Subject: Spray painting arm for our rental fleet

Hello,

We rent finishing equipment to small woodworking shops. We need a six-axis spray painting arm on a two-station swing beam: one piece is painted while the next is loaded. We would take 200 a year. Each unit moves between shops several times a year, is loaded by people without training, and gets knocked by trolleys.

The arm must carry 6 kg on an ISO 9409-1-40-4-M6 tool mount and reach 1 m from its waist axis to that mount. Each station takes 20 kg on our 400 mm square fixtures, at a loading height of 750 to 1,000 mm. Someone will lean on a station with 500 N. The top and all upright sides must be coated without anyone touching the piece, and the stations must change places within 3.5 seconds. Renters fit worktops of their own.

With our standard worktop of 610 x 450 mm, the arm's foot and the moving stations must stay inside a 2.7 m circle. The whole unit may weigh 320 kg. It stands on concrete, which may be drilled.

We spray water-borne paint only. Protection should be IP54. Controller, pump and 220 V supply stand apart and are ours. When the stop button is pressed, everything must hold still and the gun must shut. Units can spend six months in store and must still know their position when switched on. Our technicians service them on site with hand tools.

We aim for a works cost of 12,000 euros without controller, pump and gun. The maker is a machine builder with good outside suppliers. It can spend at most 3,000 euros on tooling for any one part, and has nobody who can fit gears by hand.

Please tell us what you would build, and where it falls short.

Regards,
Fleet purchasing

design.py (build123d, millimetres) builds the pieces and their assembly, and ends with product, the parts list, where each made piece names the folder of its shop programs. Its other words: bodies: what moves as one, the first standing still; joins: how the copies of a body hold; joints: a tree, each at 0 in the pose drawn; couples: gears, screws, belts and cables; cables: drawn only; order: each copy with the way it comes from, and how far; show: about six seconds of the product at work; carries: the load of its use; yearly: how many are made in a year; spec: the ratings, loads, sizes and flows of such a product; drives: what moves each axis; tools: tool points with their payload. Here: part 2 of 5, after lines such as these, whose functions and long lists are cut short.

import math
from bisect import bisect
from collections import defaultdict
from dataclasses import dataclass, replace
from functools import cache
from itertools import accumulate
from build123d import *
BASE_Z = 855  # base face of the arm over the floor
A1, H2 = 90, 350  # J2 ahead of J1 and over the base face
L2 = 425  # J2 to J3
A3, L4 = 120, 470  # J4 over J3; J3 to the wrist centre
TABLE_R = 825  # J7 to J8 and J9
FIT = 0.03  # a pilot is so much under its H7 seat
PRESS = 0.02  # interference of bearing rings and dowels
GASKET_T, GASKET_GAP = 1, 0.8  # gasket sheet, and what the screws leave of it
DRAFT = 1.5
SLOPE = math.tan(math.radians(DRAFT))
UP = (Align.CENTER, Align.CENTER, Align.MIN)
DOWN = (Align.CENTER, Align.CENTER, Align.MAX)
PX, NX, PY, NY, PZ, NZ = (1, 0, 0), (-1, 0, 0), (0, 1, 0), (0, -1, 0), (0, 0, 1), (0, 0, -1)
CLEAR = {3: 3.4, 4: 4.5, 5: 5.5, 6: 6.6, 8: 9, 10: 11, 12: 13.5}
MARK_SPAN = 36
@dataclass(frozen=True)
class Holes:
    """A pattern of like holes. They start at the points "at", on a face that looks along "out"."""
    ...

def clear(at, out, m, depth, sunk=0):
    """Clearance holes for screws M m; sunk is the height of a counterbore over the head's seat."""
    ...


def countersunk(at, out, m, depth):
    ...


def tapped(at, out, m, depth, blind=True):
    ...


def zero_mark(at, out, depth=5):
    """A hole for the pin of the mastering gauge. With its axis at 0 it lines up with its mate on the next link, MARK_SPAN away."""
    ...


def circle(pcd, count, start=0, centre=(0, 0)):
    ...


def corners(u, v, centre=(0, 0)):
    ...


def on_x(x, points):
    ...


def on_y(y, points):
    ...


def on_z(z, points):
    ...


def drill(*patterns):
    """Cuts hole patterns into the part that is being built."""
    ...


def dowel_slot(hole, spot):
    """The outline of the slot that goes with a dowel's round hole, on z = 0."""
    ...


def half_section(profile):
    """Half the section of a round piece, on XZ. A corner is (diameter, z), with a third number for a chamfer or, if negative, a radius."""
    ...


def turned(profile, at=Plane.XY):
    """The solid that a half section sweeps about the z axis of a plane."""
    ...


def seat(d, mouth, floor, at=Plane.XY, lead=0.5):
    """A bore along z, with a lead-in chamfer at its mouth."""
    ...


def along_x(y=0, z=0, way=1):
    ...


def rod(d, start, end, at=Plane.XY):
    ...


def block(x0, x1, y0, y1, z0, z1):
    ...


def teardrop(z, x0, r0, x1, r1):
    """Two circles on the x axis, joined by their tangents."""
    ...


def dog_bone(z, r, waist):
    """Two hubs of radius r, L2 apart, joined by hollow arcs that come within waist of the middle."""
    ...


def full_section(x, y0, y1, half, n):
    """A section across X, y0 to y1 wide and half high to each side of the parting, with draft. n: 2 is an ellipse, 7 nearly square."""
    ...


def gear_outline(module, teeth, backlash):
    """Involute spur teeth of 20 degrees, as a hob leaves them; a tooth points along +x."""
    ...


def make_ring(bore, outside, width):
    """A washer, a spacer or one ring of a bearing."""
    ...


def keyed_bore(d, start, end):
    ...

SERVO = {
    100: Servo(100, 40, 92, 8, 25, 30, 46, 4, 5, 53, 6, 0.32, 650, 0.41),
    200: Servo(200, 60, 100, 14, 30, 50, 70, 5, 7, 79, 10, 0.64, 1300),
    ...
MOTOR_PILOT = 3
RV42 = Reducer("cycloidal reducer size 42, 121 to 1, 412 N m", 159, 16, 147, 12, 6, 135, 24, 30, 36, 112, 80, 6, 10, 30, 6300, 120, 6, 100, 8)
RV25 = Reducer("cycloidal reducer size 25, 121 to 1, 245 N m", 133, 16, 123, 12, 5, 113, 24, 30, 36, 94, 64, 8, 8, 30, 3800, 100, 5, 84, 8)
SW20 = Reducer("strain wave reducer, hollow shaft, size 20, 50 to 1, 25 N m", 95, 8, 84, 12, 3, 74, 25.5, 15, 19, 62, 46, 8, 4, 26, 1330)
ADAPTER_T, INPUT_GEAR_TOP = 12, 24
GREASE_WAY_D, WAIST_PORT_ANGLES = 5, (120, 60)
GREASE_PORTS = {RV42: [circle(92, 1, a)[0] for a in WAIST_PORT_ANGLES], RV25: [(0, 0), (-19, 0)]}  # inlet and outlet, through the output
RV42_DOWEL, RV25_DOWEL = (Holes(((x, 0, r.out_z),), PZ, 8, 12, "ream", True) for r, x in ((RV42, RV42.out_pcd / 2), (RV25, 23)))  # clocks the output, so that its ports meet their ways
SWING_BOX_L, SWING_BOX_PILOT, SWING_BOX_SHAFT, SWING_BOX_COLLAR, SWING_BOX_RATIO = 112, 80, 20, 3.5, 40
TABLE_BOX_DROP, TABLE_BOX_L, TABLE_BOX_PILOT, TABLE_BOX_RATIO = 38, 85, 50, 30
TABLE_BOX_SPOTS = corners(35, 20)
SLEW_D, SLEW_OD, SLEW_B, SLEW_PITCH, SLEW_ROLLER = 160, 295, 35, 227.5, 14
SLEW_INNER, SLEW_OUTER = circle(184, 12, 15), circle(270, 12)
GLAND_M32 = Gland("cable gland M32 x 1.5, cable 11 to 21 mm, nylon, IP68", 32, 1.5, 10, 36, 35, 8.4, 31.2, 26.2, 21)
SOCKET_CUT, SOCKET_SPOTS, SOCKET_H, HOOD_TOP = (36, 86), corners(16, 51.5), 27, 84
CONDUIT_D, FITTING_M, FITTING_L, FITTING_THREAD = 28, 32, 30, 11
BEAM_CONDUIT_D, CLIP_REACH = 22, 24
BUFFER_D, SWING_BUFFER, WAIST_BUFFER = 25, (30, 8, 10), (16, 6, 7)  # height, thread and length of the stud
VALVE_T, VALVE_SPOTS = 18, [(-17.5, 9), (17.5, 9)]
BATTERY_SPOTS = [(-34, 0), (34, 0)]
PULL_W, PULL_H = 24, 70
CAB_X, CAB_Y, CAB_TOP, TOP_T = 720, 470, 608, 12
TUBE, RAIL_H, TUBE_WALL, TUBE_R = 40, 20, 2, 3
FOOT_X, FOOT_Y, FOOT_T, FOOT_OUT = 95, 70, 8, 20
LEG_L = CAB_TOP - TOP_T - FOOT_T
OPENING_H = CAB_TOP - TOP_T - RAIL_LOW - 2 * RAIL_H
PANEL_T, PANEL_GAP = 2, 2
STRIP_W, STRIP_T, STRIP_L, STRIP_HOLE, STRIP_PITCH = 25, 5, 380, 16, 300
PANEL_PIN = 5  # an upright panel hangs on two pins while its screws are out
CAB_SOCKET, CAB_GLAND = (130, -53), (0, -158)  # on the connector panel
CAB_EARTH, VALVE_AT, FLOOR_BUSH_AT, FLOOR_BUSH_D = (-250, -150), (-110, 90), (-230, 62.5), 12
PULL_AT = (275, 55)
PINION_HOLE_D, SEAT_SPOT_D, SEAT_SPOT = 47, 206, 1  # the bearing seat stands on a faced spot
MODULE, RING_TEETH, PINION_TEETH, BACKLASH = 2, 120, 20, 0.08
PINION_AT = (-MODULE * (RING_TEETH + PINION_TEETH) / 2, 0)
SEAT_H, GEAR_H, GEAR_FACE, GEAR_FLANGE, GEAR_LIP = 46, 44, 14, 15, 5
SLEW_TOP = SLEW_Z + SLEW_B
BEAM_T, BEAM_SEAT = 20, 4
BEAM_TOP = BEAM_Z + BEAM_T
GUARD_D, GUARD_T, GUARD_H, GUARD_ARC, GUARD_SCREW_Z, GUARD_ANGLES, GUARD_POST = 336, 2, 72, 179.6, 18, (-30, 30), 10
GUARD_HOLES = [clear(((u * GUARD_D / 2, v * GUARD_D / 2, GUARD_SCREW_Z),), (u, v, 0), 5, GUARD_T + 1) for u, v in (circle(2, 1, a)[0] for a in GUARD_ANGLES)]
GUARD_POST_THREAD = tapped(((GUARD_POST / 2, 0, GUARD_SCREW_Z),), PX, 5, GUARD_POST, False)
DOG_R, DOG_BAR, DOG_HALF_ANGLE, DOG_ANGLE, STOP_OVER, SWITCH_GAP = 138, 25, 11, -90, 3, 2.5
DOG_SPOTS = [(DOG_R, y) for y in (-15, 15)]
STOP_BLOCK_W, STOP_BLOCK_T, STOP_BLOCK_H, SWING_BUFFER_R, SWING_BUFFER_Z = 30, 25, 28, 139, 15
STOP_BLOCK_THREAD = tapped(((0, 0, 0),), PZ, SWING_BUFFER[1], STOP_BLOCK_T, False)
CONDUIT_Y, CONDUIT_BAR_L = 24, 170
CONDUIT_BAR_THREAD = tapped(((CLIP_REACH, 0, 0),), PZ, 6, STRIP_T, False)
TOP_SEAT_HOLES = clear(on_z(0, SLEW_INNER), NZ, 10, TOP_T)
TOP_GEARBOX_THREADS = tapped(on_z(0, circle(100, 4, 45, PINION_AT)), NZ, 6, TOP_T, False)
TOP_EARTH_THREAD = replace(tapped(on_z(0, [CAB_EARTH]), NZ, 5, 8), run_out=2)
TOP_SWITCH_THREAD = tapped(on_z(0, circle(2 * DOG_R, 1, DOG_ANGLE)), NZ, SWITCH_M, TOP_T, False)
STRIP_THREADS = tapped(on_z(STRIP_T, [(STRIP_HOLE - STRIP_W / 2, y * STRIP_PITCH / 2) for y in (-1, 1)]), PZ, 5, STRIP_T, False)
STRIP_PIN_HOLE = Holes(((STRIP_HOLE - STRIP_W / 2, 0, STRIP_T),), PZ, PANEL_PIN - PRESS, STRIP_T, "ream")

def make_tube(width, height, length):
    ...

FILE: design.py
def make_leg():
    return make_tube(TUBE, TUBE, LEG_L)


def make_long_rail():
    return make_tube(TUBE, RAIL_H, CAB_X - 2 * TUBE)


def make_short_rail():
    return make_tube(TUBE, RAIL_H, CAB_Y - 2 * TUBE)


def make_foot():
    with BuildPart() as foot:
        with BuildSketch():
            with Locations((FOOT_OUT, 0)):
                RectangleRounded(FOOT_X, FOOT_Y, 15)
            with Locations((FOOT_OUT + FOOT_X / 2 - 20, 0)):  # floor anchor M12: in use the anchors take the torque of J1 and J7
                Circle(7, mode=Mode.SUBTRACT)
            Circle(5, mode=Mode.SUBTRACT)  # vent of the leg
        extrude(amount=FOOT_T)
    return foot.part


def make_top_plate():
    """The pilots of the bearing seat and of the gearbox are bored together, which sets the backlash."""
    with BuildPart() as plate:
        with BuildSketch():
            RectangleRounded(CAB_X, CAB_Y, TUBE_R)
        extrude(amount=TOP_T)
        add([seat(SWING_BOX_PILOT, 0, 3.5, Plane(PINION_AT)), rod(PINION_HOLE_D, 0, TOP_T, Plane(PINION_AT))], mode=Mode.SUBTRACT)
        add([rod(SEAT_SPOT_D, TOP_T - SEAT_SPOT, TOP_T), seat(SLEW_D, TOP_T - SEAT_SPOT, 0)], mode=Mode.SUBTRACT)
        drill(TOP_SEAT_HOLES, TOP_GEARBOX_THREADS, TOP_EARTH_THREAD, TOP_SWITCH_THREAD, TOP_BATTERY_THREADS)
    return plate.part


def make_panel_strip():
    with BuildPart() as strip:
        Box(STRIP_W, STRIP_L, STRIP_T, align=UP)
        drill(STRIP_THREADS, STRIP_PIN_HOLE)
    return strip.part


def make_conduit_bar():
    with BuildPart() as bar:
        Box(CONDUIT_BAR_L, STRIP_W, STRIP_T, align=DOWN)
        drill(CONDUIT_BAR_THREAD)
    return bar.part


def make_stop_block():
    """The middle of the buffer's seat is the origin, and y is up."""
    with BuildPart() as stop:
        with Locations((0, STOP_BLOCK_H / 2 - SWING_BUFFER_Z, 0)):
            Box(STOP_BLOCK_W, STOP_BLOCK_H, STOP_BLOCK_T, align=DOWN)
        drill(STOP_BLOCK_THREAD)
    return stop.part


def make_guard_post():
    with BuildPart() as post:
        Box(GUARD_POST, GUARD_POST, STOP_BLOCK_H, align=UP)
        drill(GUARD_POST_THREAD)
    return post.part


def panel_holes(side):
    return clear(on_z(PANEL_T, corners(side / 2 - TUBE - STRIP_HOLE, STRIP_PITCH / 2)), PZ, 5, PANEL_T)


def make_panel(side, entries=False, pull=False):
    with BuildPart() as panel:
        with BuildSketch():
            RectangleRounded(side - 2 * (TUBE + PANEL_GAP), OPENING_H - 2 * PANEL_GAP, 2)
            with GridLocations(side - 2 * (TUBE + STRIP_HOLE), 0, 2, 1):
                Circle(CLEAR[PANEL_PIN] / 2, mode=Mode.SUBTRACT)
            if entries:
                with Locations(CAB_GLAND):
                    Circle(GLAND_M32.d / 2 + 0.1, mode=Mode.SUBTRACT)
                with Locations(CAB_SOCKET):
                    RectangleRounded(*SOCKET_CUT, 2, mode=Mode.SUBTRACT)
                    with Locations(*SOCKET_SPOTS):
                        Circle(CLEAR[4] / 2, mode=Mode.SUBTRACT)
            if pull:
                with Locations(PULL_AT):
                    RectangleRounded(PULL_W, PULL_H, 2, mode=Mode.SUBTRACT)
        extrude(amount=PANEL_T)
        drill(panel_holes(side))
    return panel.part


def make_long_panel():
    return make_panel(CAB_X, pull=True)


def make_side_panel():
    return make_panel(CAB_Y)


def make_connector_panel():
    return make_panel(CAB_Y, entries=True)


def make_floor_panel():
    """Shuts the cabinet from below; the hoses' duct begins in its middle, and the trigger valve hangs under it."""
    with BuildPart() as panel:
        with BuildSketch():
            RectangleRounded(CAB_X - 2 * (TUBE + PANEL_GAP), CAB_Y - 2 * (TUBE + PANEL_GAP), 2)
            Circle(GLAND_M32.d / 2 + 0.1, mode=Mode.SUBTRACT)
            with Locations(FLOOR_BUSH_AT):
                Circle(FLOOR_BUSH_D / 2, mode=Mode.SUBTRACT)
            with Locations(*[(VALVE_AT[0] - x, VALVE_AT[1] - y) for x, y in VALVE_SPOTS]):
                Circle(CLEAR[3] / 2, mode=Mode.SUBTRACT)
        extrude(amount=PANEL_T)
        drill(panel_holes(CAB_X))
    return panel.part


def make_guard_ring():
    """One half, on the side of +x."""
    with BuildPart() as guard:
        with BuildSketch(Plane.YZ):
            with Locations((-GUARD_D / 2, 0)):
                Rectangle(GUARD_T, GUARD_H, align=Align.MIN)
        revolve(axis=Axis.Z, revolution_arc=GUARD_ARC)
        drill(*GUARD_HOLES)
    return guard.part


# ================================================================ slewing ring, pedestal and beam
SEAT_SPIGOT = 5  # one goes into the top plate, one into the slewing ring
WELDED_PILOT = SLEW_D - 0.12  # a pilot on or in a weldment
SEAT_PROFILE = [(150, -SEAT_SPIGOT, 0.5), (WELDED_PILOT, -SEAT_SPIGOT, 1), (WELDED_PILOT, 0), (204, 0, 0.5), (204, SEAT_H, 0.5), (SLEW_D - FIT, SEAT_H), (SLEW_D - FIT, SEAT_H + SEAT_SPIGOT, 1),
                (150, SEAT_H + SEAT_SPIGOT, 0.5)]
SEAT_HOLES = clear(on_z(SEAT_H, SLEW_INNER), PZ, 10, SEAT_H)


def make_bearing_seat():
    with BuildPart() as ring:
        add(turned(SEAT_PROFILE))
        drill(SEAT_HOLES)
    return ring.part


RING_TIP, RING_BORE, RING_BOLTS = MODULE * (RING_TEETH + 2), 212, circle(223, 12, 15)
RING_GEAR_PROFILE = [(RING_BORE, 0, 0.5), (RING_TIP, 0), (RING_TIP, GEAR_FACE), (RING_BORE, GEAR_FACE, 0.5)]
RING_GEAR_THREADS = tapped(on_z(GEAR_FACE, RING_BOLTS), PZ, 5, GEAR_FACE, False)


def make_ring_gear():
    with BuildPart() as gear:
        add(turned(RING_GEAR_PROFILE))
        with BuildSketch():
            Circle(RING_TIP / 2 + 1)
            add(gear_outline(MODULE, RING_TEETH, BACKLASH), mode=Mode.SUBTRACT)
        extrude(amount=GEAR_FACE, mode=Mode.SUBTRACT)
        drill(RING_GEAR_THREADS)
    return gear.part


# The carrier's spigot centres the ring gear, and its lip centres both on the slewing ring
CARRIER_BORE, CARRIER_NECK, CARRIER_OD, CARRIER_SEAT, CARRIER_SPIGOT = 206, 234, 305, SLEW_OD + 0.08, 4
CARRIER_RECESS, CARRIER_FLOOR, CARRIER_PLAY = 236, 32, 0.08
CARRIER_PROFILE = [(CARRIER_BORE, GEAR_FACE - CARRIER_SPIGOT, 0.5), (RING_BORE - CARRIER_PLAY, GEAR_FACE - CARRIER_SPIGOT, 0.5), (RING_BORE - CARRIER_PLAY, GEAR_FACE), (CARRIER_NECK, GEAR_FACE, 0.5),
                   (CARRIER_NECK, GEAR_FACE + 8), (RING_TIP + 4, GEAR_H - GEAR_FLANGE), (CARRIER_OD, GEAR_H - GEAR_FLANGE, 0.5), (CARRIER_OD, GEAR_H + GEAR_LIP, 0.5), (CARRIER_SEAT, GEAR_H + GEAR_LIP, 1), (CARRIER_SEAT, GEAR_H),
                   (CARRIER_RECESS, GEAR_H, 0.5), (CARRIER_RECESS, CARRIER_FLOOR), (CARRIER_BORE, CARRIER_FLOOR, 0.5)]
CARRIER_GEAR_HOLES = clear(on_z(CARRIER_FLOOR, RING_BOLTS), PZ, 5, CARRIER_FLOOR - GEAR_FACE)
CARRIER_THREADS = tapped(on_z(GEAR_H, SLEW_OUTER), PZ, 10, GEAR_FLANGE, False)
DOG_THREADS = tapped(on_z(GEAR_H, [tuple(Vector(p).rotate(Axis.Z, DOG_ANGLE))[:2] for p in DOG_SPOTS]), PZ, 8, GEAR_FLANGE, False)
DOG_HOLES = clear(on_z(9 - DOG_BAR, DOG_SPOTS), NZ, 8, DOG_BAR - 9, 9)


def make_gear_carrier():
    with BuildPart() as carrier:
        add(turned(CARRIER_PROFILE))
        drill(CARRIER_GEAR_HOLES, CARRIER_THREADS, DOG_THREADS)
    return carrier.part


def make_stop_dog():
    """Its ends point to the axis of J7, which is the origin; it hangs under z = 0."""
    inner, outer, slope = DOG_R - DOG_BAR / 2, DOG_R + DOG_BAR / 2, math.tan(math.radians(DOG_HALF_ANGLE))
    with BuildPart() as dog:
        with BuildSketch():
            Polygon((inner, -inner * slope), (outer, -outer * slope), (outer, outer * slope), (inner, inner * slope), align=None)
        extrude(amount=-DOG_BAR)
        drill(DOG_HOLES)
    return dog.part


PINION_HUB, PINION_H, PINION_HUB_D, PINION_TIP = 10, 28, 34, MODULE * (PINION_TEETH + 2)
PINION_PROFILE = [(SWING_BOX_SHAFT, 0, 0.5), (PINION_HUB_D, 0, 0.5), (PINION_HUB_D, PINION_HUB), (PINION_TIP, PINION_HUB), (PINION_TIP, PINION_H), (SWING_BOX_SHAFT, PINION_H, 0.5)]
PINION_THREAD = tapped(((-PINION_HUB_D / 2, 0, PINION_HUB / 2),), NX, 5, (PINION_HUB_D - SWING_BOX_SHAFT) / 2 + 0.5, False)


def make_pinion():
    with BuildPart() as pinion:
        add(turned(PINION_PROFILE))
        with BuildSketch(Plane.XY.offset(PINION_HUB)):
            Circle(PINION_TIP / 2 + 1)
            add(gear_outline(MODULE, PINION_TEETH, BACKLASH), mode=Mode.SUBTRACT)
        extrude(amount=PINION_H, mode=Mode.SUBTRACT)
        keyed_bore(SWING_BOX_SHAFT, 0, PINION_H)
        drill(PINION_THREAD)
    return pinion.part


POST_D, POST_WALL, POST_FLANGE_T, PLATE_T = 140, 8, 12, 18  # flange and plate are faced after welding
POST_L = BASE_Z - PLATE_T - SLEW_TOP - POST_FLANGE_T
WINDOW_W, WINDOW_H, WINDOW_R, WINDOW_Z = 76, 86, 30, 74  # cable windows, fore and aft
POST_FLANGE_PROFILE = [(120, -5, 0.5), (WELDED_PILOT, -5, 1), (WELDED_PILOT, 0), (208, 0, 0.5), (208, POST_FLANGE_T, 1), (120, POST_FLANGE_T, 1)]
POST_FLANGE_HOLES = clear(on_z(POST_FLANGE_T, SLEW_INNER), PZ, 10, POST_FLANGE_T)
FLANGE_X, FLANGE_Y, FLANGE_R = 276, 300, 45  # foot of the arm's base
BASE_BOLTS = corners(88, 128) + corners(119, 100)
BASE_DOWELS = [(-122, 72), (122, -72)]
PLATE_THREADS = tapped(on_z(PLATE_T, BASE_BOLTS), PZ, 12, PLATE_T, False)
PLATE_DOWELS = Holes(on_z(PLATE_T, BASE_DOWELS), PZ, 8 - PRESS, PLATE_T, "ream")
HANGER_W, HANGER_H, HANGER_T, HANGER_B, HANGER_R, HANGER_Y = 110, 60, 4, 20, 5, -130


def make_pedestal_flange():
    with BuildPart() as flange:
        add(turned(POST_FLANGE_PROFILE))
        drill(POST_FLANGE_HOLES)
    return flange.part


def make_pedestal_tube():
    with BuildPart() as tube:
        Cylinder(POST_D / 2, POST_L, align=UP)
        Hole(POST_D / 2 - POST_WALL)
        with BuildSketch(Plane.XZ):
            with Locations((0, WINDOW_Z)):
                RectangleRounded(WINDOW_W, WINDOW_H, WINDOW_R)
        extrude(amount=POST_D, both=True, mode=Mode.SUBTRACT)
    return tube.part


def make_robot_plate():
    with BuildPart() as plate:
        with BuildSketch():
            RectangleRounded(FLANGE_X + 6, FLANGE_Y + 6, FLANGE_R + 3)
        extrude(amount=PLATE_T)
        drill(PLATE_THREADS, PLATE_DOWELS)
    return plate.part


def make_cable_hanger():
    """A U of flat bar; its bottom lies on z = 0."""
    with BuildPart() as hanger:
        with BuildSketch(Plane.XZ):
            with Locations((0, HANGER_H)):
                RectangleRounded(HANGER_W, 2 * HANGER_H, HANGER_R + HANGER_T)
                RectangleRounded(HANGER_W - 2 * HANGER_T, 2 * (HANGER_H - HANGER_T), HANGER_R, mode=Mode.SUBTRACT)
            with Locations((0, 2 * HANGER_H)):
                Rectangle(2 * HANGER_W, 2 * HANGER_H, mode=Mode.SUBTRACT)
        extrude(amount=HANGER_B / 2, both=True)
    return hanger.part


BEAM_W, BEAM_END, HUB_R, HUB_BORE_R, HUB_BLEND, SEAM_ANGLE, SEAM_GAP = 150, 905, 168, 110, 130, 15, 0.4
BEAM_SEAT_D, BEAM_RELIEF_D, BEAM_RELIEF = SLEW_OD + 0.1, 240, 1.5  # the hub is centred on the outer ring, and clears the standing inner ring
BOX_START, BOX_H, WALL_T, LID_T, END_T = 600, 128, 10, 10, 2
BOX_L, BOX_MID = BEAM_END - BOX_START - 2 * END_T, (BEAM_END + BOX_START) / 2
WALL_H, WALL_X = BOX_H - LID_T, (BEAM_W - WALL_T) / 2
WALL_BOLTS, END_SCREWS = (-120, 0, 120), (18, 88)
CLIP_SPOTS = [(CLIP_REACH, 380), (CLIP_REACH, 520)]
BEAM_HOLES = clear(on_z(BEAM_T, SLEW_OUTER[1:7]), PZ, 10, BEAM_T)
BEAM_WALL_HOLES = clear(on_z(0, [(x, BOX_MID + y) for x in (-WALL_X, WALL_X) for y in WALL_BOLTS]), NZ, 5, BEAM_T)
BEAM_CLIP_THREADS = tapped(on_z(BEAM_T, CLIP_SPOTS), PZ, 6, BEAM_T, False)
BEAM_EARTH_THREAD = tapped(((48, 660, BEAM_T),), PZ, 5, 10)


def beam_outline(stock=0):
    """Half the hub with one arm; the two halves meet on a slanted seam between the bolts."""
    with BuildSketch() as outline:
        Circle(HUB_R)
        Rectangle(BEAM_W, BEAM_END, align=(Align.CENTER, Align.MIN))
        fillet(outline.vertices().filter_by_position(Axis.Y, HUB_R / 2, HUB_R), HUB_BLEND)
        Circle(HUB_BORE_R, mode=Mode.SUBTRACT)
        with Locations(Rot(0, 0, SEAM_ANGLE) * Pos(0, SEAM_GAP / 2 - stock - HUB_R)):
            Rectangle(4 * HUB_R, 2 * HUB_R, mode=Mode.SUBTRACT)
    return outline.sketch


def make_beam_arm():
    with BuildPart() as arm:
        extrude(beam_outline(), amount=BEAM_T)
        add([seat(BEAM_SEAT_D, 0, BEAM_SEAT), rod(BEAM_RELIEF_D, 0, BEAM_SEAT + BEAM_RELIEF)], mode=Mode.SUBTRACT)
        drill(BEAM_HOLES, BEAM_WALL_HOLES, BEAM_CLIP_THREADS, BEAM_EARTH_THREAD)
    return arm.part


# ================================================================ end housings and tables
WALL_FOOT_THREADS = tapped(on_y(0, [(x, WALL_T / 2) for x in WALL_BOLTS]), NY, 5, 12)
WALL_END_THREADS = [tapped(on_x(way * BOX_L / 2, [(y, WALL_T / 2) for y in END_SCREWS]), (way, 0, 0), 4, 10) for way in (1, -1)]
END_HOLES = clear(on_z(END_T, [(x, y) for x in (-WALL_X, WALL_X) for y in END_SCREWS]), PZ, 4, END_T)
ARCH_W, ARCH_H = 36, 44
HOUSING_H, HOUSING_D, BOSS_D, BOSS_H, BOSS_PCD = 72, 96, 126, 18, 111
HOUSING_Z = BEAM_TOP + BOX_H + BOSS_H - HOUSING_H  # face of the gearbox
LID_HOLES = clear(on_z(0, circle(BOSS_PCD, 4, 45, (0, TABLE_R - BOX_MID))), NZ, 5, LID_T)
SPINDLE_BEARING, SPINDLE_SEAL = (25, 47, 12), (70, 90, 10)
LOW_BEARING, HIGH_BEARING = 12, 42  # over the gearbox's face
SPINDLE_SEAT = SPINDLE_BEARING[1] - PRESS
SPINDLE_NUT_H, SPINDLE_FOOT, SPINDLE_HEAD, SPINDLE_TOP = 7, 3.5, 58, 77
HOUSING_PROFILE = [(TABLE_BOX_PILOT, 0, 0.5), (HOUSING_D, 0, 1), (HOUSING_D, HOUSING_H - BOSS_H), (BOSS_D, HOUSING_H - BOSS_H, 0.5), (BOSS_D, HOUSING_H, 2), (SPINDLE_SEAL[1], HOUSING_H, 1),
                   (SPINDLE_SEAL[1], HOUSING_H - 10), (74, HOUSING_H - 10), (74, 56), (SPINDLE_SEAT, 56, 0.5), (SPINDLE_SEAT, HIGH_BEARING), (42, HIGH_BEARING), (42, LOW_BEARING + 12),
                   (SPINDLE_SEAT, LOW_BEARING + 12), (SPINDLE_SEAT, 10, 0.5), (TABLE_BOX_PILOT, 10)]
HOUSING_LID_THREADS = tapped(on_z(HOUSING_H - BOSS_H, circle(BOSS_PCD, 4, 45)), NZ, 5, 11)
HOUSING_BOX_THREADS = tapped(on_z(0, TABLE_BOX_SPOTS), NZ, 5, 11)
SPINDLE_PROFILE = [(14, SPINDLE_FOOT, 0.5), (25, SPINDLE_FOOT, 1), (25, HIGH_BEARING + 12), (31, HIGH_BEARING + 12), (31, SPINDLE_HEAD), (SPINDLE_SEAL[0], SPINDLE_HEAD, 1), (SPINDLE_SEAL[0], SPINDLE_TOP, 0.5),
                   (20, SPINDLE_TOP, 0.5), (20, 32), (14, 32)]
SPACER_PROFILE = [(25.2, 0, 0.3), (31, 0, 0.3), (31, HIGH_BEARING - LOW_BEARING - 12, 0.3), (25.2, HIGH_BEARING - LOW_BEARING - 12, 0.3)]  # faced to suit, for a light preload
TABLE_SPOTS = circle(50, 4, 45)
SPINDLE_THREADS = tapped(on_z(SPINDLE_TOP, TABLE_SPOTS), PZ, 8, SPINDLE_TOP - SPINDLE_HEAD, False)
CROSS_X, CROSS_Y, CROSS_W, CROSS_T, CROSS_SLOT = 350, 250, 48, 10, 80
CROSS_HOLES = countersunk(on_z(CROSS_T, TABLE_SPOTS), PZ, 8, CROSS_T)
BOARD_X, BOARD_Y, BOARD_T = 610, 450, 12
BOARD_SPOTS = [(280, 0), (0, 190), (-280, 0), (0, -190)]
BOARD_HOLES = clear(on_z(BOARD_T, BOARD_SPOTS), PZ, 6, BOARD_T)


def make_housing_wall():
    with BuildPart() as wall:
        Box(BOX_L, WALL_H, WALL_T, align=(Align.CENTER, Align.MIN, Align.MIN))
        drill(WALL_FOOT_THREADS, *WALL_END_THREADS)
    return wall.part


def make_housing_lid():
    with BuildPart() as lid:
        Box(BEAM_W, BOX_L, LID_T, align=UP)
        with Locations((0, TABLE_R - BOX_MID)):
            Hole(HOUSING_D / 2 + 0.5)
        drill(LID_HOLES)
    return lid.part


def make_end_cover(arch=False):
    with BuildPart() as cover:
        with BuildSketch():
            Rectangle(BEAM_W, BOX_H, align=(Align.CENTER, Align.MIN))
            if arch:
                SlotOverall(2 * ARCH_H, ARCH_W, rotation=90, mode=Mode.SUBTRACT)
        extrude(amount=END_T)
        drill(END_HOLES)
    return cover.part


def make_cable_cover():
    return make_end_cover(arch=True)


def make_spindle_housing():
    with BuildPart() as housing:
        add(turned(HOUSING_PROFILE))
        drill(HOUSING_LID_THREADS, HOUSING_BOX_THREADS)
    return housing.part


def make_table_spindle():
    with BuildPart() as spindle:
        add(turned(SPINDLE_PROFILE))
        keyed_bore(14, SPINDLE_FOOT, 32)
        drill(SPINDLE_THREADS)
    return spindle.part


def make_spindle_spacer():
    with BuildPart() as spacer:
        revolve(half_section(SPACER_PROFILE), Axis.Z)
    return spacer.part


def make_table_cross():
    with BuildPart() as cross:
        with BuildSketch() as outline:
            RectangleRounded(2 * CROSS_X, CROSS_W, 3)
            RectangleRounded(CROSS_W, 2 * CROSS_Y, 3)
            fillet(outline.vertices().sort_by_distance((0, 0, 0))[:4], 30)
            for reach, turn in ((CROSS_X, 0), (CROSS_Y, 90)):
                with PolarLocations(reach - 12 - CROSS_SLOT / 2, 2, turn):
                    SlotOverall(CROSS_SLOT, 7.5, mode=Mode.SUBTRACT)
        extrude(amount=CROSS_T)
        drill(CROSS_HOLES)
    return cross.part


def make_table_board():
    with BuildPart() as board:
        Box(BOARD_X, BOARD_Y, BOARD_T, align=UP)
        drill(BOARD_HOLES)
    return board.part


# ================================================================ base (its origin is the middle of the base face)
FLANGE_T, BARREL_R, BARREL_H, BARREL_WALL = 18, 129, 199.5, 9
BOX_HALF, BOX_BACK, BOX_TOP, BOX_UNDER = 63, -230, 197, 10
BOX_ROOM = (48, 20, 187)  # half width, floor, ceiling
DECK, DECK_BOSS_R, DECK_BOSS = (88, 102), 68, (82, 108)
J1_SEAT = 141  # the reducer's flange hangs under the turret disc here
J1_OUT = J1_SEAT - RV42.out_z
STOP_RIB_W, STOP_RIB_Y, STOP_PAD_Y, STOP_PAD_Z, STOP_BOLTS_Z = 48, 151, 145, 110, (128, 180)  # the waist stop's post is bolted to a rib
MARK_R, SADDLE_R, DECK_SADDLE_ANGLE, DISC_SADDLE_ANGLE = 156, 100, 42, 55  # the saddles stand to both sides of the back
COVER_PLATE_W, COVER_PLATE_T = 120, 5
PLATE_SPOTS = [(x, z) for x in (-53.5, 53.5) for z in (28, 179)]
BASE_HOLES = clear(on_z(FLANGE_T - 1, BASE_BOLTS), PZ, 12, FLANGE_T - 1, 2)
BASE_DOWEL_HOLES = Holes(on_z(0, BASE_DOWELS[:1]), NZ, 8, 10, "ream", True)
BASE_DOWEL_SLOT = dowel_slot(BASE_DOWEL_HOLES, BASE_DOWELS[1])
BASE_J1_HOLES = clear(on_z(DECK_BOSS[0] + 2, RV42.out_ring), NZ, 10, J1_OUT - DECK_BOSS[0] - 2, 2)
BASE_PLATE_THREADS = tapped(on_y(BOX_BACK, PLATE_SPOTS), NY, 5, 12)
BASE_STOP_THREADS = tapped(on_y(STOP_PAD_Y, [(0, z) for z in STOP_BOLTS_Z]), PY, 10, 29, False)
BASE_EARTH_THREAD = replace(tapped(((30, -77, DECK[0] + 1),), NZ, 5, DECK[1] - DECK[0] - 1, False), bore=15, above=2)  # under the deck
WAIST_SEAL = (239, 250, 3)  # felt on the barrel's rim; the turret disc squeezes it by a sixth
BASE_DRAINS = Holes(on_z(DECK[1], [circle(200, 1, a)[0] for a in (45, 135, 200, 340)]), PZ, 8, DECK[1] - DECK[0])  # of the cable trough
BASE_MARK_THREAD = replace(tapped(((0, -MARK_R, BOX_TOP - 2),), PZ, 8, BOX_TOP - 2 - BOX_ROOM[2], False), bore=15, above=2)  # the screw in it is the zero mark of J1

# Grease of J1: a nipple and an outlet plug on the barrel, and a way from each through the deck to the reducer's output
J1_OUTPUT = Pos(0, 0, J1_SEAT) * Rot(0, 180, 0)  # the reducer hangs with its output down
WAIST_PORTS, WAIST_DOWEL = ([tuple((J1_OUTPUT * Pos(p[0], p[1])).position)[:2] for p in spots] for spots in (GREASE_PORTS[RV42], RV42_DOWEL.at))
GREASE_R, GREASE_Z = 127.8, sum(DECK) / 2
BASE_GREASE_THREADS = [Holes(((u * GREASE_R, v * GREASE_R, GREASE_Z),), (u, v, 0), 8, 11, "tap", fine=1) for u, v, _ in (Vector(port).normalized() for port in WAIST_PORTS)]
BASE_GREASE_WAYS = [Holes(h.at, h.out, h.core, GREASE_R - math.hypot(*port) + GREASE_WAY_D, blind=True) for h, port in zip(BASE_GREASE_THREADS, WAIST_PORTS)]
BASE_GREASE_PORTS = Holes(on_z(J1_OUT, WAIST_PORTS), PZ, GREASE_WAY_D, J1_OUT - GREASE_Z, blind=True)
BASE_J1_DOWEL = Holes(on_z(J1_OUT, WAIST_DOWEL), PZ, RV42_DOWEL.d - PRESS, 11, "ream", True)


def saddle_spots(angle):
    return [circle(2 * SADDLE_R, 1, side * angle - 90)[0] for side in (1, -1)]


BASE_SADDLE_THREADS = tapped(on_z(DECK[1], saddle_spots(DECK_SADDLE_ANGLE)), PZ, 5, DECK[1] - DECK[0], False)


def base_outside(stock=0):
    with BuildPart() as outside:
        with BuildSketch(Plane.XY.offset(-stock)):
            RectangleRounded(FLANGE_X + 2 * SLOPE * stock, FLANGE_Y + 2 * SLOPE * stock, FLANGE_R + SLOPE * stock)
        extrude(amount=FLANGE_T + stock, taper=DRAFT)
        fillet(outside.edges().group_by(Axis.Z)[-1], 3)
        top = BARREL_H + stock
        add(turned([(0, 1), (2 * BARREL_R + 10, 1), (2 * BARREL_R + 10, FLANGE_T - 0.5), (2 * BARREL_R, FLANGE_T + 4, -6), (2 * BARREL_R - 0.04 * (top - FLANGE_T - 4), top), (0, top)]))
        with BuildSketch(Plane.XY.offset(-stock)):  # connector box
            with Locations((0, BOX_BACK - 1.8 * stock)):
                Rectangle(2 * (BOX_HALF + 0.02 * stock), -BOX_BACK, align=(Align.CENTER, Align.MIN))
        with BuildSketch(Plane.XY.offset(BOX_TOP)):
            with Locations((0, BOX_BACK - 0.6 * stock)):
                Rectangle(2 * (BOX_HALF - 0.02 * BOX_TOP), -BOX_BACK, align=(Align.CENTER, Align.MIN))
        loft()
        with BuildSketch(Plane.XY.offset(-stock)):  # rib of the waist stop
            with Locations((0, STOP_RIB_Y - 30)):
                RectangleRounded(STOP_RIB_W + 0.04 * stock, 60 + 0.04 * stock, 7 + 0.02 * stock)
        extrude(amount=top + stock, taper=math.degrees(math.atan(0.02)))
    return outside.part


def base_room(past=1):
    """The room under the deck, the cable trough over it, and the connector box that joins them."""
    r, (half, floor, ceiling) = BARREL_R - BARREL_WALL, BOX_ROOM
    with BuildPart() as room:
        add(turned([(0, -past), (2 * r, -past), (2 * r - 3, DECK[0], -6), (2 * DECK_BOSS_R + 8, DECK[0], -4), (2 * DECK_BOSS_R, DECK_BOSS[0], -3), (0, DECK_BOSS[0])]))
        add(turned([(0, DECK_BOSS[1]), (2 * DECK_BOSS_R, DECK_BOSS[1], -3), (2 * DECK_BOSS_R + 8, DECK[1], -4), (2 * r - 4, DECK[1], -6), (2 * r - 6, BARREL_H + past), (0, BARREL_H + past)]))
        with BuildSketch(Plane.XZ.offset(-BOX_BACK + past)):
            with Locations((0, (floor + ceiling) / 2)):
                RectangleRounded(2 * half, ceiling - floor, 6)
        extrude(amount=BOX_BACK - past + 88)
    return room.part


def make_base():
    with BuildPart() as base:
        add(base_outside())
        add(base_room(), mode=Mode.SUBTRACT)
        add(block(-80, 80, BOX_BACK - 1, -FLANGE_Y / 2 - 2, -1, BOX_UNDER), mode=Mode.SUBTRACT)
        add(seat(RV42.out_d, DECK_BOSS[1], J1_OUT), mode=Mode.SUBTRACT)
        add(block(-STOP_RIB_W, STOP_RIB_W, STOP_PAD_Y, STOP_RIB_Y, STOP_PAD_Z, BARREL_H), mode=Mode.SUBTRACT)
        extrude(BASE_DOWEL_SLOT, amount=BASE_DOWEL_HOLES.depth, dir=PZ, mode=Mode.SUBTRACT)
        drill(BASE_HOLES, BASE_DOWEL_HOLES, BASE_J1_HOLES, BASE_PLATE_THREADS, BASE_STOP_THREADS, BASE_MARK_THREAD, BASE_EARTH_THREAD, BASE_DRAINS, BASE_SADDLE_THREADS)
        drill(*BASE_GREASE_THREADS, *BASE_GREASE_WAYS, BASE_GREASE_PORTS, BASE_J1_DOWEL)
    return base.part


def make_waist_seal():
    return make_ring(*WAIST_SEAL)


# Post of the waist stop, with a buffer on each side of its neck; the stop lug meets them 1 degree beyond the range
STOP_POST_W, STOP_POST_T, STOP_NECK_W, STOP_POST_Z, STOP_NECK_Z, WAIST_BUFFER_Z, STOP_POST_TOP = 35, 25, 16, 114, 201, 215, 227
STOP_POST_HOLES = clear(on_y(STOP_POST_T, [(0, z) for z in STOP_BOLTS_Z]), PY, 10, STOP_POST_T)
STOP_POST_THREAD = tapped(((STOP_NECK_W / 2, STOP_POST_T / 2, WAIST_BUFFER_Z),), PX, WAIST_BUFFER[1], STOP_NECK_W, False)


def make_stop_post():
    """It bears on y = 0; its heights are those of the base."""
    with BuildPart() as post:
        add(block(-STOP_POST_W / 2, STOP_POST_W / 2, 0, STOP_POST_T, STOP_POST_Z, STOP_NECK_Z))
        add(block(-STOP_NECK_W / 2, STOP_NECK_W / 2, 0, STOP_POST_T, STOP_NECK_Z, STOP_POST_TOP))
        drill(STOP_POST_HOLES, STOP_POST_THREAD)
    return post.part


# The connector plate lies on the box's back; its y is the height over the base face
BASE_SOCKETS = [(-27, 100), (27, 100)]
PCB_W, PCB_H, PCB_T, PCB_Z, PCB_SPOTS, PCB_LIFT = 88, 24, 1.6, 171, [(-39, 0), (39, 0)], 6
PCB_IN, PCB_OUT = (-27, 5), [(8.5 * (k - 2.5), -6) for k in range(6)]  # plugs of the cell (JST XH) and of the six encoders (JST PH)
BATTERY_Z = 33
COVER_PLATE_HOLES = countersunk(on_z(COVER_PLATE_T, PLATE_SPOTS), PZ, 5, COVER_PLATE_T)
COVER_PLATE_SOCKET_THREADS = tapped(on_z(COVER_PLATE_T, [(x + u, y + v) for x, y in BASE_SOCKETS for u, v in SOCKET_SPOTS]), PZ, 4, COVER_PLATE_T, False)
COVER_PLATE_SMALL_THREADS = tapped(on_z(COVER_PLATE_T, [(x, PCB_Z) for x, _ in PCB_SPOTS] + [(x, BATTERY_Z) for x, _ in BATTERY_SPOTS]), PZ, 3, COVER_PLATE_T, False)

# A second board and pack, for J7 to J9, hang under the cabinet's top plate, with their long sides along y. They come from below, past the floor panel's strip
CAB_BOARD_AT, CAB_BATTERY_AT = (-280, -50), (-250, -50)
TOP_BATTERY_THREADS = tapped(on_z(0, [(x, y + along) for (x, y), spots in ((CAB_BOARD_AT, PCB_SPOTS), (CAB_BATTERY_AT, BATTERY_SPOTS)) for along, _ in spots]), NZ, 3, 6)


def make_connector_plate():
    with BuildPart() as plate:
        with BuildSketch():
            with Locations((0, (BOX_TOP + BOX_UNDER) / 2)):
                RectangleRounded(COVER_PLATE_W + 2, BOX_TOP - BOX_UNDER, 3)
            with Locations(*BASE_SOCKETS):
                RectangleRounded(*SOCKET_CUT, 2, mode=Mode.SUBTRACT)
        extrude(amount=COVER_PLATE_T)
        drill(COVER_PLATE_HOLES, COVER_PLATE_SOCKET_THREADS, COVER_PLATE_SMALL_THREADS)
    return plate.part


def make_connector_gasket():
    half, floor, ceiling = BOX_ROOM
    with BuildPart() as gasket:
        with BuildSketch():
            with Locations((0, (floor + ceiling) / 2)):
                RectangleRounded(COVER_PLATE_W, BOX_TOP - BOX_UNDER - 2, 3)
                RectangleRounded(2 * half, ceiling - floor, 6, mode=Mode.SUBTRACT)
            with Locations(*PLATE_SPOTS):
                Circle(CLEAR[5] / 2, mode=Mode.SUBTRACT)
        extrude(amount=GASKET_T)
    return gasket.part


def make_battery_board():
    with BuildPart() as board:
        Box(PCB_W, PCB_H, PCB_T, align=UP)
        with Locations(*PCB_SPOTS):
            Hole(1.6)
    return board.part


# ================================================================ turret (its origin is that of the base)
DISC_R, DISC_Z, DISC_TOP, DISC_HUB_D, SPIGOT_D, SPIGOT_H, SPIGOT_FIT = 143, 202, 220, 164, 148, 4, 0.16
CABLE_BOSS_Y, CABLE_BOSS_R, CABLE_BOSS_TOP = -98, 36, 294
TURRET_BOLTS = [circle(194, 1, a)[0] for a in (25, 155, 205, 240, 300, 335)]  # where a key passes the barrel and the bosses
DISC_PROFILE = [(RV42.body, J1_SEAT, 1), (DISC_HUB_D, J1_SEAT, 0.5), (DISC_HUB_D, DISC_Z, -3), (2 * DISC_R, DISC_Z, -6), (2 * DISC_R, DISC_TOP, -8), (SPIGOT_D - SPIGOT_FIT, DISC_TOP),
                (SPIGOT_D - SPIGOT_FIT, DISC_TOP + SPIGOT_H, 1), (RV42.body + 2, DISC_TOP + SPIGOT_H, 0.5), (RV42.body + 2, J1_SEAT + 28), (RV42.body, J1_SEAT + 27)]
DISC_J1_THREADS = tapped(on_z(J1_SEAT, RV42.ring), NZ, 6, 16)
DISC_THREADS = tapped(on_z(DISC_TOP, TURRET_BOLTS), PZ, 8, DISC_TOP - DISC_Z, False)
DISC_SADDLE_THREADS = tapped(on_z(DISC_Z, saddle_spots(DISC_SADDLE_ANGLE)), NZ, 5, 9)
DISC_EARTH_THREAD = tapped(on_z(DISC_Z, circle(222, 1, -68)), NZ, 5, 9)
DISC_CABLE_HOLE = Holes(((0, -102, DISC_Z),), NZ, 32, DISC_TOP - DISC_Z)
LUG_W, LUG_H, LUG_T, LUG_LIFT = 24, 31, 40, 4  # the stop lug, at the back of the rim
LUG_Y, LUG_FOOT_W, LUG_FOOT_T, LUG_FOOT_H, LUG_PLAY = -127, 66, 12, DISC_TOP - DISC_Z, 0.1  # its foot is let into the disc, whose shoulders take the blow
LUG_SPOTS = [(x, LUG_FOOT_H / 2) for x in (-23, 23)]
DISC_LUG_THREADS = tapped(on_y(LUG_Y, [(x, DISC_Z + z) for x, z in LUG_SPOTS]), NY, 8, 19)

def make_turret_disc():
    with BuildPart() as disc:
        add(turned(DISC_PROFILE))
        half = (LUG_FOOT_W + LUG_PLAY) / 2
        add(block(-half, half, -DISC_R - 1, LUG_Y, DISC_Z, DISC_TOP), mode=Mode.SUBTRACT)
        drill(DISC_J1_THREADS, DISC_THREADS, DISC_CABLE_HOLE, DISC_LUG_THREADS, DISC_SADDLE_THREADS, DISC_EARTH_THREAD)
    return disc.part


def adapter_profile(r, motor):
    """The motor's face is z = 0. The spigot carries an O-ring, the bore the shaft seal."""
    d, spigot, top = r.body - 1, r.back_pilot - FIT, ADAPTER_T + r.back_deep - 0.5
    groove = [(spigot, ADAPTER_T + 2), (r.back_pilot - 3.2, ADAPTER_T + 2), (r.back_pilot - 3.2, ADAPTER_T + 4.7), (spigot, ADAPTER_T + 4.7)]
    return [(motor.pilot, 0, 0.5), (d, 0, 0.5), (d, ADAPTER_T, 0.5), (spigot, ADAPTER_T), *groove, (spigot, top, 1), (INPUT_SEAL[1], top, 1), (INPUT_SEAL[1], SEAL_Z), (38, SEAL_Z),
            (38, MOTOR_PILOT + 1), (motor.pilot, MOTOR_PILOT + 1)]


def adapter_holes(r, motor):
    motor_threads = tapped(on_z(0, circle(motor.pcd, 4, 45)), NZ, motor.screw, 8)
    if motor.pcd > r.back_pilot:  # beside the spigot they end short of the face that seats on the reducer
        motor_threads = replace(motor_threads, depth=7.5, run_out=2)
    return clear(on_z(0, circle(r.back_pcd, 4)), NZ, r.back_screw, ADAPTER_T), motor_threads


INPUT_SEAL, SEAL_Z = (30, 47, 7), 10


def make_adapter(r, motor):
    with BuildPart() as adapter:
        add(turned(adapter_profile(r, motor)))
        drill(*adapter_holes(r, motor))
    return adapter.part


def make_waist_adapter():
    return make_adapter(RV42, SERVO[750])


def make_shoulder_adapter():
    return make_adapter(RV25, SERVO[1000])


def make_elbow_adapter():
    return make_adapter(RV25, SERVO[400])


# The barrels of J2 and J3 are alike on the reducer's side
JOINT_R, JOINT_FACE, JOINT_RING, JOINT_ROOM_R = 68.5, 62, 44, 60
COVER_PCD, COVER_BOSS_R = 118, 8
FOOT_R, FOOT_TOP, COLUMN_R, COLUMN_WALL = 109, 232, 77, 7
ROOF_BACK, ROOF_ANGLE, ROOF_CROWN = 346, 25, 450  # height of the sloping roof at the column's back
SHOULDER_END, GLAND_BOSS_D = -80, 52
TURRET_GLAND = (92, 0, 270)
TURRET_HOLES = clear(on_z(FOOT_TOP - 2, TURRET_BOLTS), PZ, 8, FOOT_TOP - 2 - DISC_TOP, 4)
BARREL_MARK_X, BARREL_MARK_R = 52, JOINT_R - 1
TURRET_MARK = zero_mark((BARREL_MARK_X, A1 + BARREL_MARK_R, H2), PY)
TURRET_J2_THREADS = tapped(on_x(JOINT_FACE, circle(RV25.pcd, 12, 15, (A1, H2))), PX, 5, 11)
TURRET_COVER_THREADS = tapped(on_x(SHOULDER_END, circle(COVER_PCD, 3, 30, (A1, H2))), NX, 5, 11)
TURRET_GLAND_THREAD = tapped((TURRET_GLAND,), PX, FITTING_M, 26, False)


def joint_barrel(start, stock, at):
    """A barrel from x = start to the reducer's face, with draft both ways from x = 0."""
    ends = (start - stock, JOINT_FACE + stock)
    return turned([(0, ends[0]), (2 * JOINT_R + 0.04 * ends[0], ends[0]), (2 * JOINT_R, 0), (2 * JOINT_R - 0.04 * ends[1], ends[1]), (0, ends[1])], at)


def joint_room(start, past, y, z):
    """Room for a motor, with three bosses for the cover's screws."""
    with BuildPart() as room:
        add(rod(2 * JOINT_ROOM_R, start - past, JOINT_RING + 1, along_x(y, z)))
        for u, v in circle(COVER_PCD, 3, 30, (y, z)):
            add(turned([(0, start - past), (2 * COVER_BOSS_R, start - past), (2 * COVER_BOSS_R, start + 22, -5), (0, start + 22)], along_x(u, v)), mode=Mode.SUBTRACT)
    return room.part


def reducer_seat(y, z):
    """The H7 seat of a size 25 reducer, with its lead-in."""
    return seat(RV25.body, JOINT_FACE, JOINT_RING - 1, along_x(y, z), 1)


def roofed_column(radius, drop, foot, edge):
    t = math.radians(ROOF_ANGLE)
    crown = Vector(0, 0, ROOF_BACK + COLUMN_R * math.tan(t) + 3) - Vector(0, -math.sin(t), math.cos(t)) * ROOF_CROWN
    with BuildPart() as column:
        add(rod(2 * radius, foot, H2 + 100, Plane((0, 0, 0), x_dir=PY, z_dir=PZ)))
        with Locations(Plane(crown, x_dir=NZ, z_dir=PX)):
            Sphere(ROOF_CROWN - drop, mode=Mode.INTERSECT)
        fillet(column.faces().filter_by(GeomType.SPHERE)[0].edges(), edge)
    return column.part


def turret_outside(stock=0):
    low = DISC_TOP - stock
    with BuildPart() as outside:
        add(roofed_column(COLUMN_R, 0, FOOT_TOP - 4, 6))
        add(turned([(0, low), (2 * FOOT_R, low), (2 * FOOT_R, FOOT_TOP - 1, -4), (2 * COLUMN_R + 8, FOOT_TOP + 1, -5), (2 * COLUMN_R - 2, FOOT_TOP + 8), (0, FOOT_TOP + 8)]))
        add(joint_barrel(SHOULDER_END, stock, along_x(A1, H2)))
        add(turned([(0, low), (2 * CABLE_BOSS_R, low), (2 * CABLE_BOSS_R, CABLE_BOSS_TOP - 3, -14), (0, CABLE_BOSS_TOP)], Plane((0, CABLE_BOSS_Y, 0))))
        add(turned([(0, 60), (GLAND_BOSS_D + 2, 60), (GLAND_BOSS_D - 0.06 * stock, TURRET_GLAND[0] + stock), (0, TURRET_GLAND[0] + stock)], along_x(*TURRET_GLAND[1:])))
    return outside.part


def turret_room(past=1):
    with BuildPart() as room:
        add(roofed_column(COLUMN_R - COLUMN_WALL, COLUMN_WALL, DISC_TOP - past, 5))
        add(joint_room(SHOULDER_END, past, A1, H2))
        add(rod(2 * JOINT_R + 16, JOINT_RING, 100, along_x(A1, H2)), mode=Mode.SUBTRACT)
        add(rod(RV25.body - 6, JOINT_RING - 2, JOINT_FACE + past, along_x(A1, H2)))
        r = CABLE_BOSS_R - 7
        add(turned([(0, DISC_TOP - past), (2 * r, DISC_TOP - past), (2 * r, CABLE_BOSS_TOP - 9, -10), (0, CABLE_BOSS_TOP - 9)], Plane((0, CABLE_BOSS_Y + 3, 0))))  # leaves a land before the lug's foot
        add(block(-20, 20, CABLE_BOSS_Y, -55, DISC_TOP - past, CABLE_BOSS_TOP - 14))  # cable way into the column
    return room.part


def make_turret():
    with BuildPart() as turret:
        add(turret_outside())
        add(turret_room(), mode=Mode.SUBTRACT)
        add(rod(2 * JOINT_R + 2, JOINT_FACE, 90, along_x(A1, H2)), mode=Mode.SUBTRACT)  # relief for the reducer's flange
        add(reducer_seat(A1, H2), mode=Mode.SUBTRACT)
        add(seat(SPIGOT_D, DISC_TOP, DISC_TOP + SPIGOT_H + 1), mode=Mode.SUBTRACT)
        drill(TURRET_HOLES, TURRET_J2_THREADS, TURRET_COVER_THREADS, TURRET_GLAND_THREAD, TURRET_MARK)
    return turret.part


STOP_LUG_HOLES = clear(on_z(LUG_FOOT_T - 8, LUG_SPOTS), PZ, 8, LUG_FOOT_T - 8, 8)


def make_stop_lug():
    with BuildPart() as lug:
        Box(LUG_FOOT_W, LUG_FOOT_H, LUG_FOOT_T, align=(Align.CENTER, Align.MIN, Align.MIN))
        with Locations((0, LUG_LIFT, LUG_FOOT_T)):
            Box(LUG_W, LUG_H, LUG_T - LUG_FOOT_T, align=(Align.CENTER, Align.MIN, Align.MIN))
        drill(STOP_LUG_HOLES)
    return lug.part


# Motor covers of J2 and J3: cast cups that stand on their rim
SHOULDER_COVER_H, ELBOW_COVER_H, COVER_WALL, COVER_SEAT = 63, 39, 5, 20


def cup_outside(height, stock=0):
    r = JOINT_R - 1.5
    return turned([(0, -stock), (2 * (r + SLOPE * stock), -stock), (2 * (r - SLOPE * height), height, -10), (0, height)])


def cup_room(height, past=1):
    r, top = JOINT_R - 1.5 - COVER_WALL, height - COVER_WALL
    with BuildPart() as room:
        add(turned([(0, -past), (2 * (r + SLOPE * past), -past), (2 * (r - SLOPE * top), top, -6), (0, top)]))
        with BuildSketch(Plane.XY.offset(-past)):  # bosses of the screws
            with PolarLocations(COVER_PCD / 2 + 5, 3, 30):
                SlotCenterToCenter(10, 2 * (COVER_BOSS_R - 1 - SLOPE * past))
        extrude(amount=height + past, taper=-DRAFT, mode=Mode.SUBTRACT)
    return room.part


def cup_holes(height):
    return clear(on_z(COVER_SEAT, circle(COVER_PCD, 3, 30)), PZ, 5, COVER_SEAT, height - COVER_SEAT)


def make_cup(height):
    with BuildPart() as cup:
        add(cup_outside(height))
        add(cup_room(height), mode=Mode.SUBTRACT)
        drill(cup_holes(height))
    return cup.part


def make_gasket(outline, window, spots, m):
    """A band round a window, with an ear for each screw."""
    with BuildPart() as gasket:
        with BuildSketch():
            add(outline)
            add(window, mode=Mode.SUBTRACT)
            for spot in spots:
                edge = outline.wire().distance_to_with_closest_points(spot)[1]
                SlotCenterPoint((edge.X, edge.Y), spot, 2 * m + 5)
            add(outline, mode=Mode.INTERSECT)
            with Locations(*spots):
                Circle(CLEAR[m] / 2, mode=Mode.SUBTRACT)
        extrude(amount=GASKET_T)
    return gasket.part


def make_cup_gasket():
    return make_gasket(Circle(JOINT_R - 2), Circle(JOINT_R - 7), circle(COVER_PCD, 3, 30), 5)


def make_shoulder_cover():
    return make_cup(SHOULDER_COVER_H)


def make_elbow_cover():
    return make_cup(ELBOW_COVER_H)


# ================================================================ lower arm (x runs from J2 to J3, z outward from its inner face)
ARM_FACE, ARM_T, ARM_FLOOR = JOINT_FACE + RV25.flange + 2, 84, 34
ARM_SEAT = JOINT_FACE + RV25.out_z - ARM_FACE
ARM_BAND = [(-3, 72.5, 53.8), (14, 71.6, 52.6), (25, 71.1, 52), (29.5, 69.7, 50.3), (32, 65, 44)]  # height, hub radius, half the waist
ARM_BACK = [(24, 67.5, 46.5), (38, 66.8, 45.3), (51, 65.8, 43), (61, 63.3, 38), (69, 58, 29), (74, 50, 15)]
ARM_BOSS = [(46, 62, 142, 21), (68, 60, 133, 19), (80, 57, 124, 16), (ARM_T + 2, 51, 116, 11)]  # round each pocket: height, radius, length, radius of the tip
ARM_ROOM = [(7, 61, 43), (21, 61, 41), (35, 60.5, 39), (47, 59.5, 37), (56, 57.5, 33), (63, 53, 25), (67, 47, 14)]
POCKET_R, POCKET_L, POCKET_END_R = 42, 76, 19
ARM_HUBS = [Plane((0, 0, 0), x_dir=PX, z_dir=PZ), Plane((L2, 0, 0), x_dir=NX, z_dir=PZ)]
PRESSURE_Z, PRESSURE_T, PRESSURE_D, PRESSURE_BORE = ARM_FLOOR - 2, 4, 79, 48  # a steel ring spreads the load of the output screws over the casting
PRESSURE_HOLES = clear(on_z(PRESSURE_T, RV25.out_ring), PZ, 8, PRESSURE_T)


def at_hubs(z, *spots):
    """The same spots round the axes of J2 and J3."""
    return tuple(tuple(hub.from_local_coords((x, y, z))) for hub in ARM_HUBS for x, y in spots)


ARM_HOLES = clear(at_hubs(PRESSURE_Z, *RV25.out_ring), PZ, 8, PRESSURE_Z - ARM_SEAT)
ARM_DOWELS = Holes(at_hubs(ARM_SEAT, RV25_DOWEL.at[0][:2]), NZ, RV25_DOWEL.d - PRESS, PRESSURE_Z - ARM_SEAT, "ream")
ARM_GREASE = tapped(at_hubs(PRESSURE_Z, GREASE_PORTS[RV25][0]), PZ, 6, PRESSURE_Z - ARM_SEAT, False)
ARM_OUTLETS = Holes(at_hubs(PRESSURE_Z, GREASE_PORTS[RV25][1]), PZ, 8, PRESSURE_Z - ARM_SEAT, "tap", fine=1)  # the plugs come out for greasing
ARM_EARTH_THREAD = replace(tapped(((56, 0, ARM_FLOOR - 1),), PZ, 5, 9), bore=15, above=1)
ARM_MARKS = [zero_mark((x, -72.2, BARREL_MARK_X + MARK_SPAN - ARM_FACE), NY) for x in (0, L2)]
ARM_DRAINS = Holes(on_z(0, [(85, 0), (L2 - 85, 0)]), NZ, 8, 8)  # of the hollow, under the tips of the pockets
ARM_STEPS = [(RV25.od + 2, 4), (RV25.body + 2, 13), (RV25.out_d, ARM_SEAT)]  # round the screw heads, the case and the output


def lower_arm_outside():
    with BuildPart() as outside:
        add([Solid.make_loft([dog_bone(*row) for row in rows]) for rows in (ARM_BAND, ARM_BACK)])
        add([hub * Solid.make_loft([teardrop(z, 0, r, length, tip) for z, r, length, tip in ARM_BOSS]) for hub in ARM_HUBS])
    return outside.part


def arm_pockets(top):
    return [hub * Solid.extrude(Face(teardrop(ARM_FLOOR + 6, 0, POCKET_R, POCKET_L, POCKET_END_R)), (0, 0, top - ARM_FLOOR - 6)) for hub in ARM_HUBS]


def lower_arm_room(past=3):
    with BuildPart() as room:
        add(Solid.make_loft([dog_bone(*row) for row in ARM_ROOM]))
        for hub in ARM_HUBS:
            add(turned([(0, 0), (152, 0), (146, ARM_FLOOR, -6), (0, ARM_FLOOR)], hub), mode=Mode.SUBTRACT)
        add(arm_pockets(ARM_T + past))
    return room.part


def make_lower_arm():
    steps = [(0, 0), (ARM_STEPS[0][0], 0), ARM_STEPS[0], (ARM_STEPS[1][0], ARM_STEPS[0][1]), ARM_STEPS[1], (RV25.out_d + 1, 13), (RV25.out_d, 13.5), ARM_STEPS[2], (0, ARM_SEAT)]
    with BuildPart() as arm:
        add(lower_arm_outside())
        add(block(-100, L2 + 100, -100, 100, 0, ARM_T), mode=Mode.INTERSECT)
        add(lower_arm_room(), mode=Mode.SUBTRACT)
        add([turned(steps, hub) for hub in ARM_HUBS] + [rod(PRESSURE_D + 1, PRESSURE_Z, ARM_FLOOR + 1, hub) for hub in ARM_HUBS], mode=Mode.SUBTRACT)
        drill(ARM_HOLES, ARM_DOWELS, ARM_GREASE, ARM_OUTLETS, ARM_EARTH_THREAD, ARM_DRAINS, *ARM_MARKS)
    return arm.part


def make_pressure_ring():
    with BuildPart() as ring:
        Cylinder(PRESSURE_D / 2, PRESSURE_T, align=UP)
        Hole(PRESSURE_BORE / 2)
        drill(PRESSURE_HOLES)
    return ring.part


# ================================================================ elbow housing (origin on J3, y forward, J4 at z = A3)
ELBOW_END, ELBOW_BACK, ELBOW_NOSE = -60, -70, 100
ELBOW_SKIN = [(-80, 23, 190, 55, 7), (-55, 23, 190, 55, 7), (-30, 23, 190, 55, 7), (-5, 25, 190, 55, 7), (20, 31, 190, 55, 7), (42, 41, 190, 55, 6.5), (60, 51, 188, 55, 5.8),
              (74, 59, 184, 55, 4.4), (86, 64, 178, 55, 2.9), (97, 65, 175, 55, 2.1), (108, 65, 175, 55, 2)]  # y, bottom, top, half width, fullness
ELBOW_ROOM = [(-110, 29, 184, 49, 7), (-80, 29, 184, 49, 7), (-55, 29, 184, 49, 7), (-30, 29, 184, 49, 7), (-5, 31, 184, 49, 7), (20, 37, 184, 49, 7), (42, 48, 184, 49, 6.5),
              (58, 57, 182, 49, 5.8), (72, 66, 177, 48, 4.2), (84, 73, 169, 46, 2.6)]
ELBOW_AXES = Plane((0, 0, 0), x_dir=PY, z_dir=PX)
ELBOW_GLAND = (68, 2, 136)
REAR_SPOTS = [(-38, 172), (38, 172), (-30, 36), (30, 36)]
REAR_PLATE_SPOTS = [(-43, 140), (43, 140)]  # hold the motor plate when the cover is off
REAR_DOWEL_SPOTS = [(-43, 124), (43, 124)]  # line the plate's bearing up with the reducer
ELBOW_PADS, ELBOW_PAD_W, ELBOW_PAD_L, ELBOW_PAD_TOP = (-45, 45), 50, 22, 198
ELBOW_J3_THREADS = tapped(on_x(JOINT_FACE, RV25.ring), PX, 5, 11)
ELBOW_COVER_THREADS = tapped(on_x(ELBOW_END, circle(COVER_PCD, 3, 30)), NX, 5, 11)
ELBOW_J4_THREADS = tapped(on_y(ELBOW_NOSE, circle(SW20.pcd, 12, 15, (0, A3))), PY, 3, 9)
ELBOW_REAR_THREADS = tapped(on_y(ELBOW_BACK, REAR_SPOTS + REAR_PLATE_SPOTS), NY, 5, 11)
ELBOW_GLAND_THREAD = tapped((ELBOW_GLAND,), PX, FITTING_M, 20, False)
ELBOW_DOWELS = Holes(on_y(ELBOW_BACK, REAR_DOWEL_SPOTS), NY, 5 - PRESS, 6, "ream", True)
NOSE_MARK_Y = 85
ELBOW_MARKS = [zero_mark((BARREL_MARK_X, BARREL_MARK_R, 0), PY), zero_mark((-55.5, NOSE_MARK_Y, A3), NX, 4)]


def elbow_outside(stock=0):
    with BuildPart() as outside:
        add(Solid.make_loft([ELBOW_AXES * full_section(*row) for row in ELBOW_SKIN]))
        with BuildSketch(Plane.XY):  # the end faces; as cast they are ridged for draft
            ridge = 1.5 * bool(stock)
            Polygon((-60, ELBOW_BACK - stock), (0, ELBOW_BACK - stock - ridge), (60, ELBOW_BACK - stock), (60, ELBOW_NOSE + stock), (0, ELBOW_NOSE + stock + ridge), (-60, ELBOW_NOSE + stock), align=None)
        extrude(amount=200, dir=PZ, mode=Mode.INTERSECT)
        add(joint_barrel(ELBOW_END, stock, along_x()))
        with BuildSketch(Plane.YZ):  # two pads on top
            with Locations(*[(y, ELBOW_PAD_TOP - 8) for y in ELBOW_PADS]):
                RectangleRounded(ELBOW_PAD_L, 16, 3)
        extrude(amount=ELBOW_PAD_W / 2, both=True, taper=DRAFT)
        add(turned([(0, 45), (GLAND_BOSS_D + 2, 45), (GLAND_BOSS_D - 0.08 * stock, ELBOW_GLAND[0] + stock), (0, ELBOW_GLAND[0] + stock)], along_x(*ELBOW_GLAND[1:])))
    return outside.part
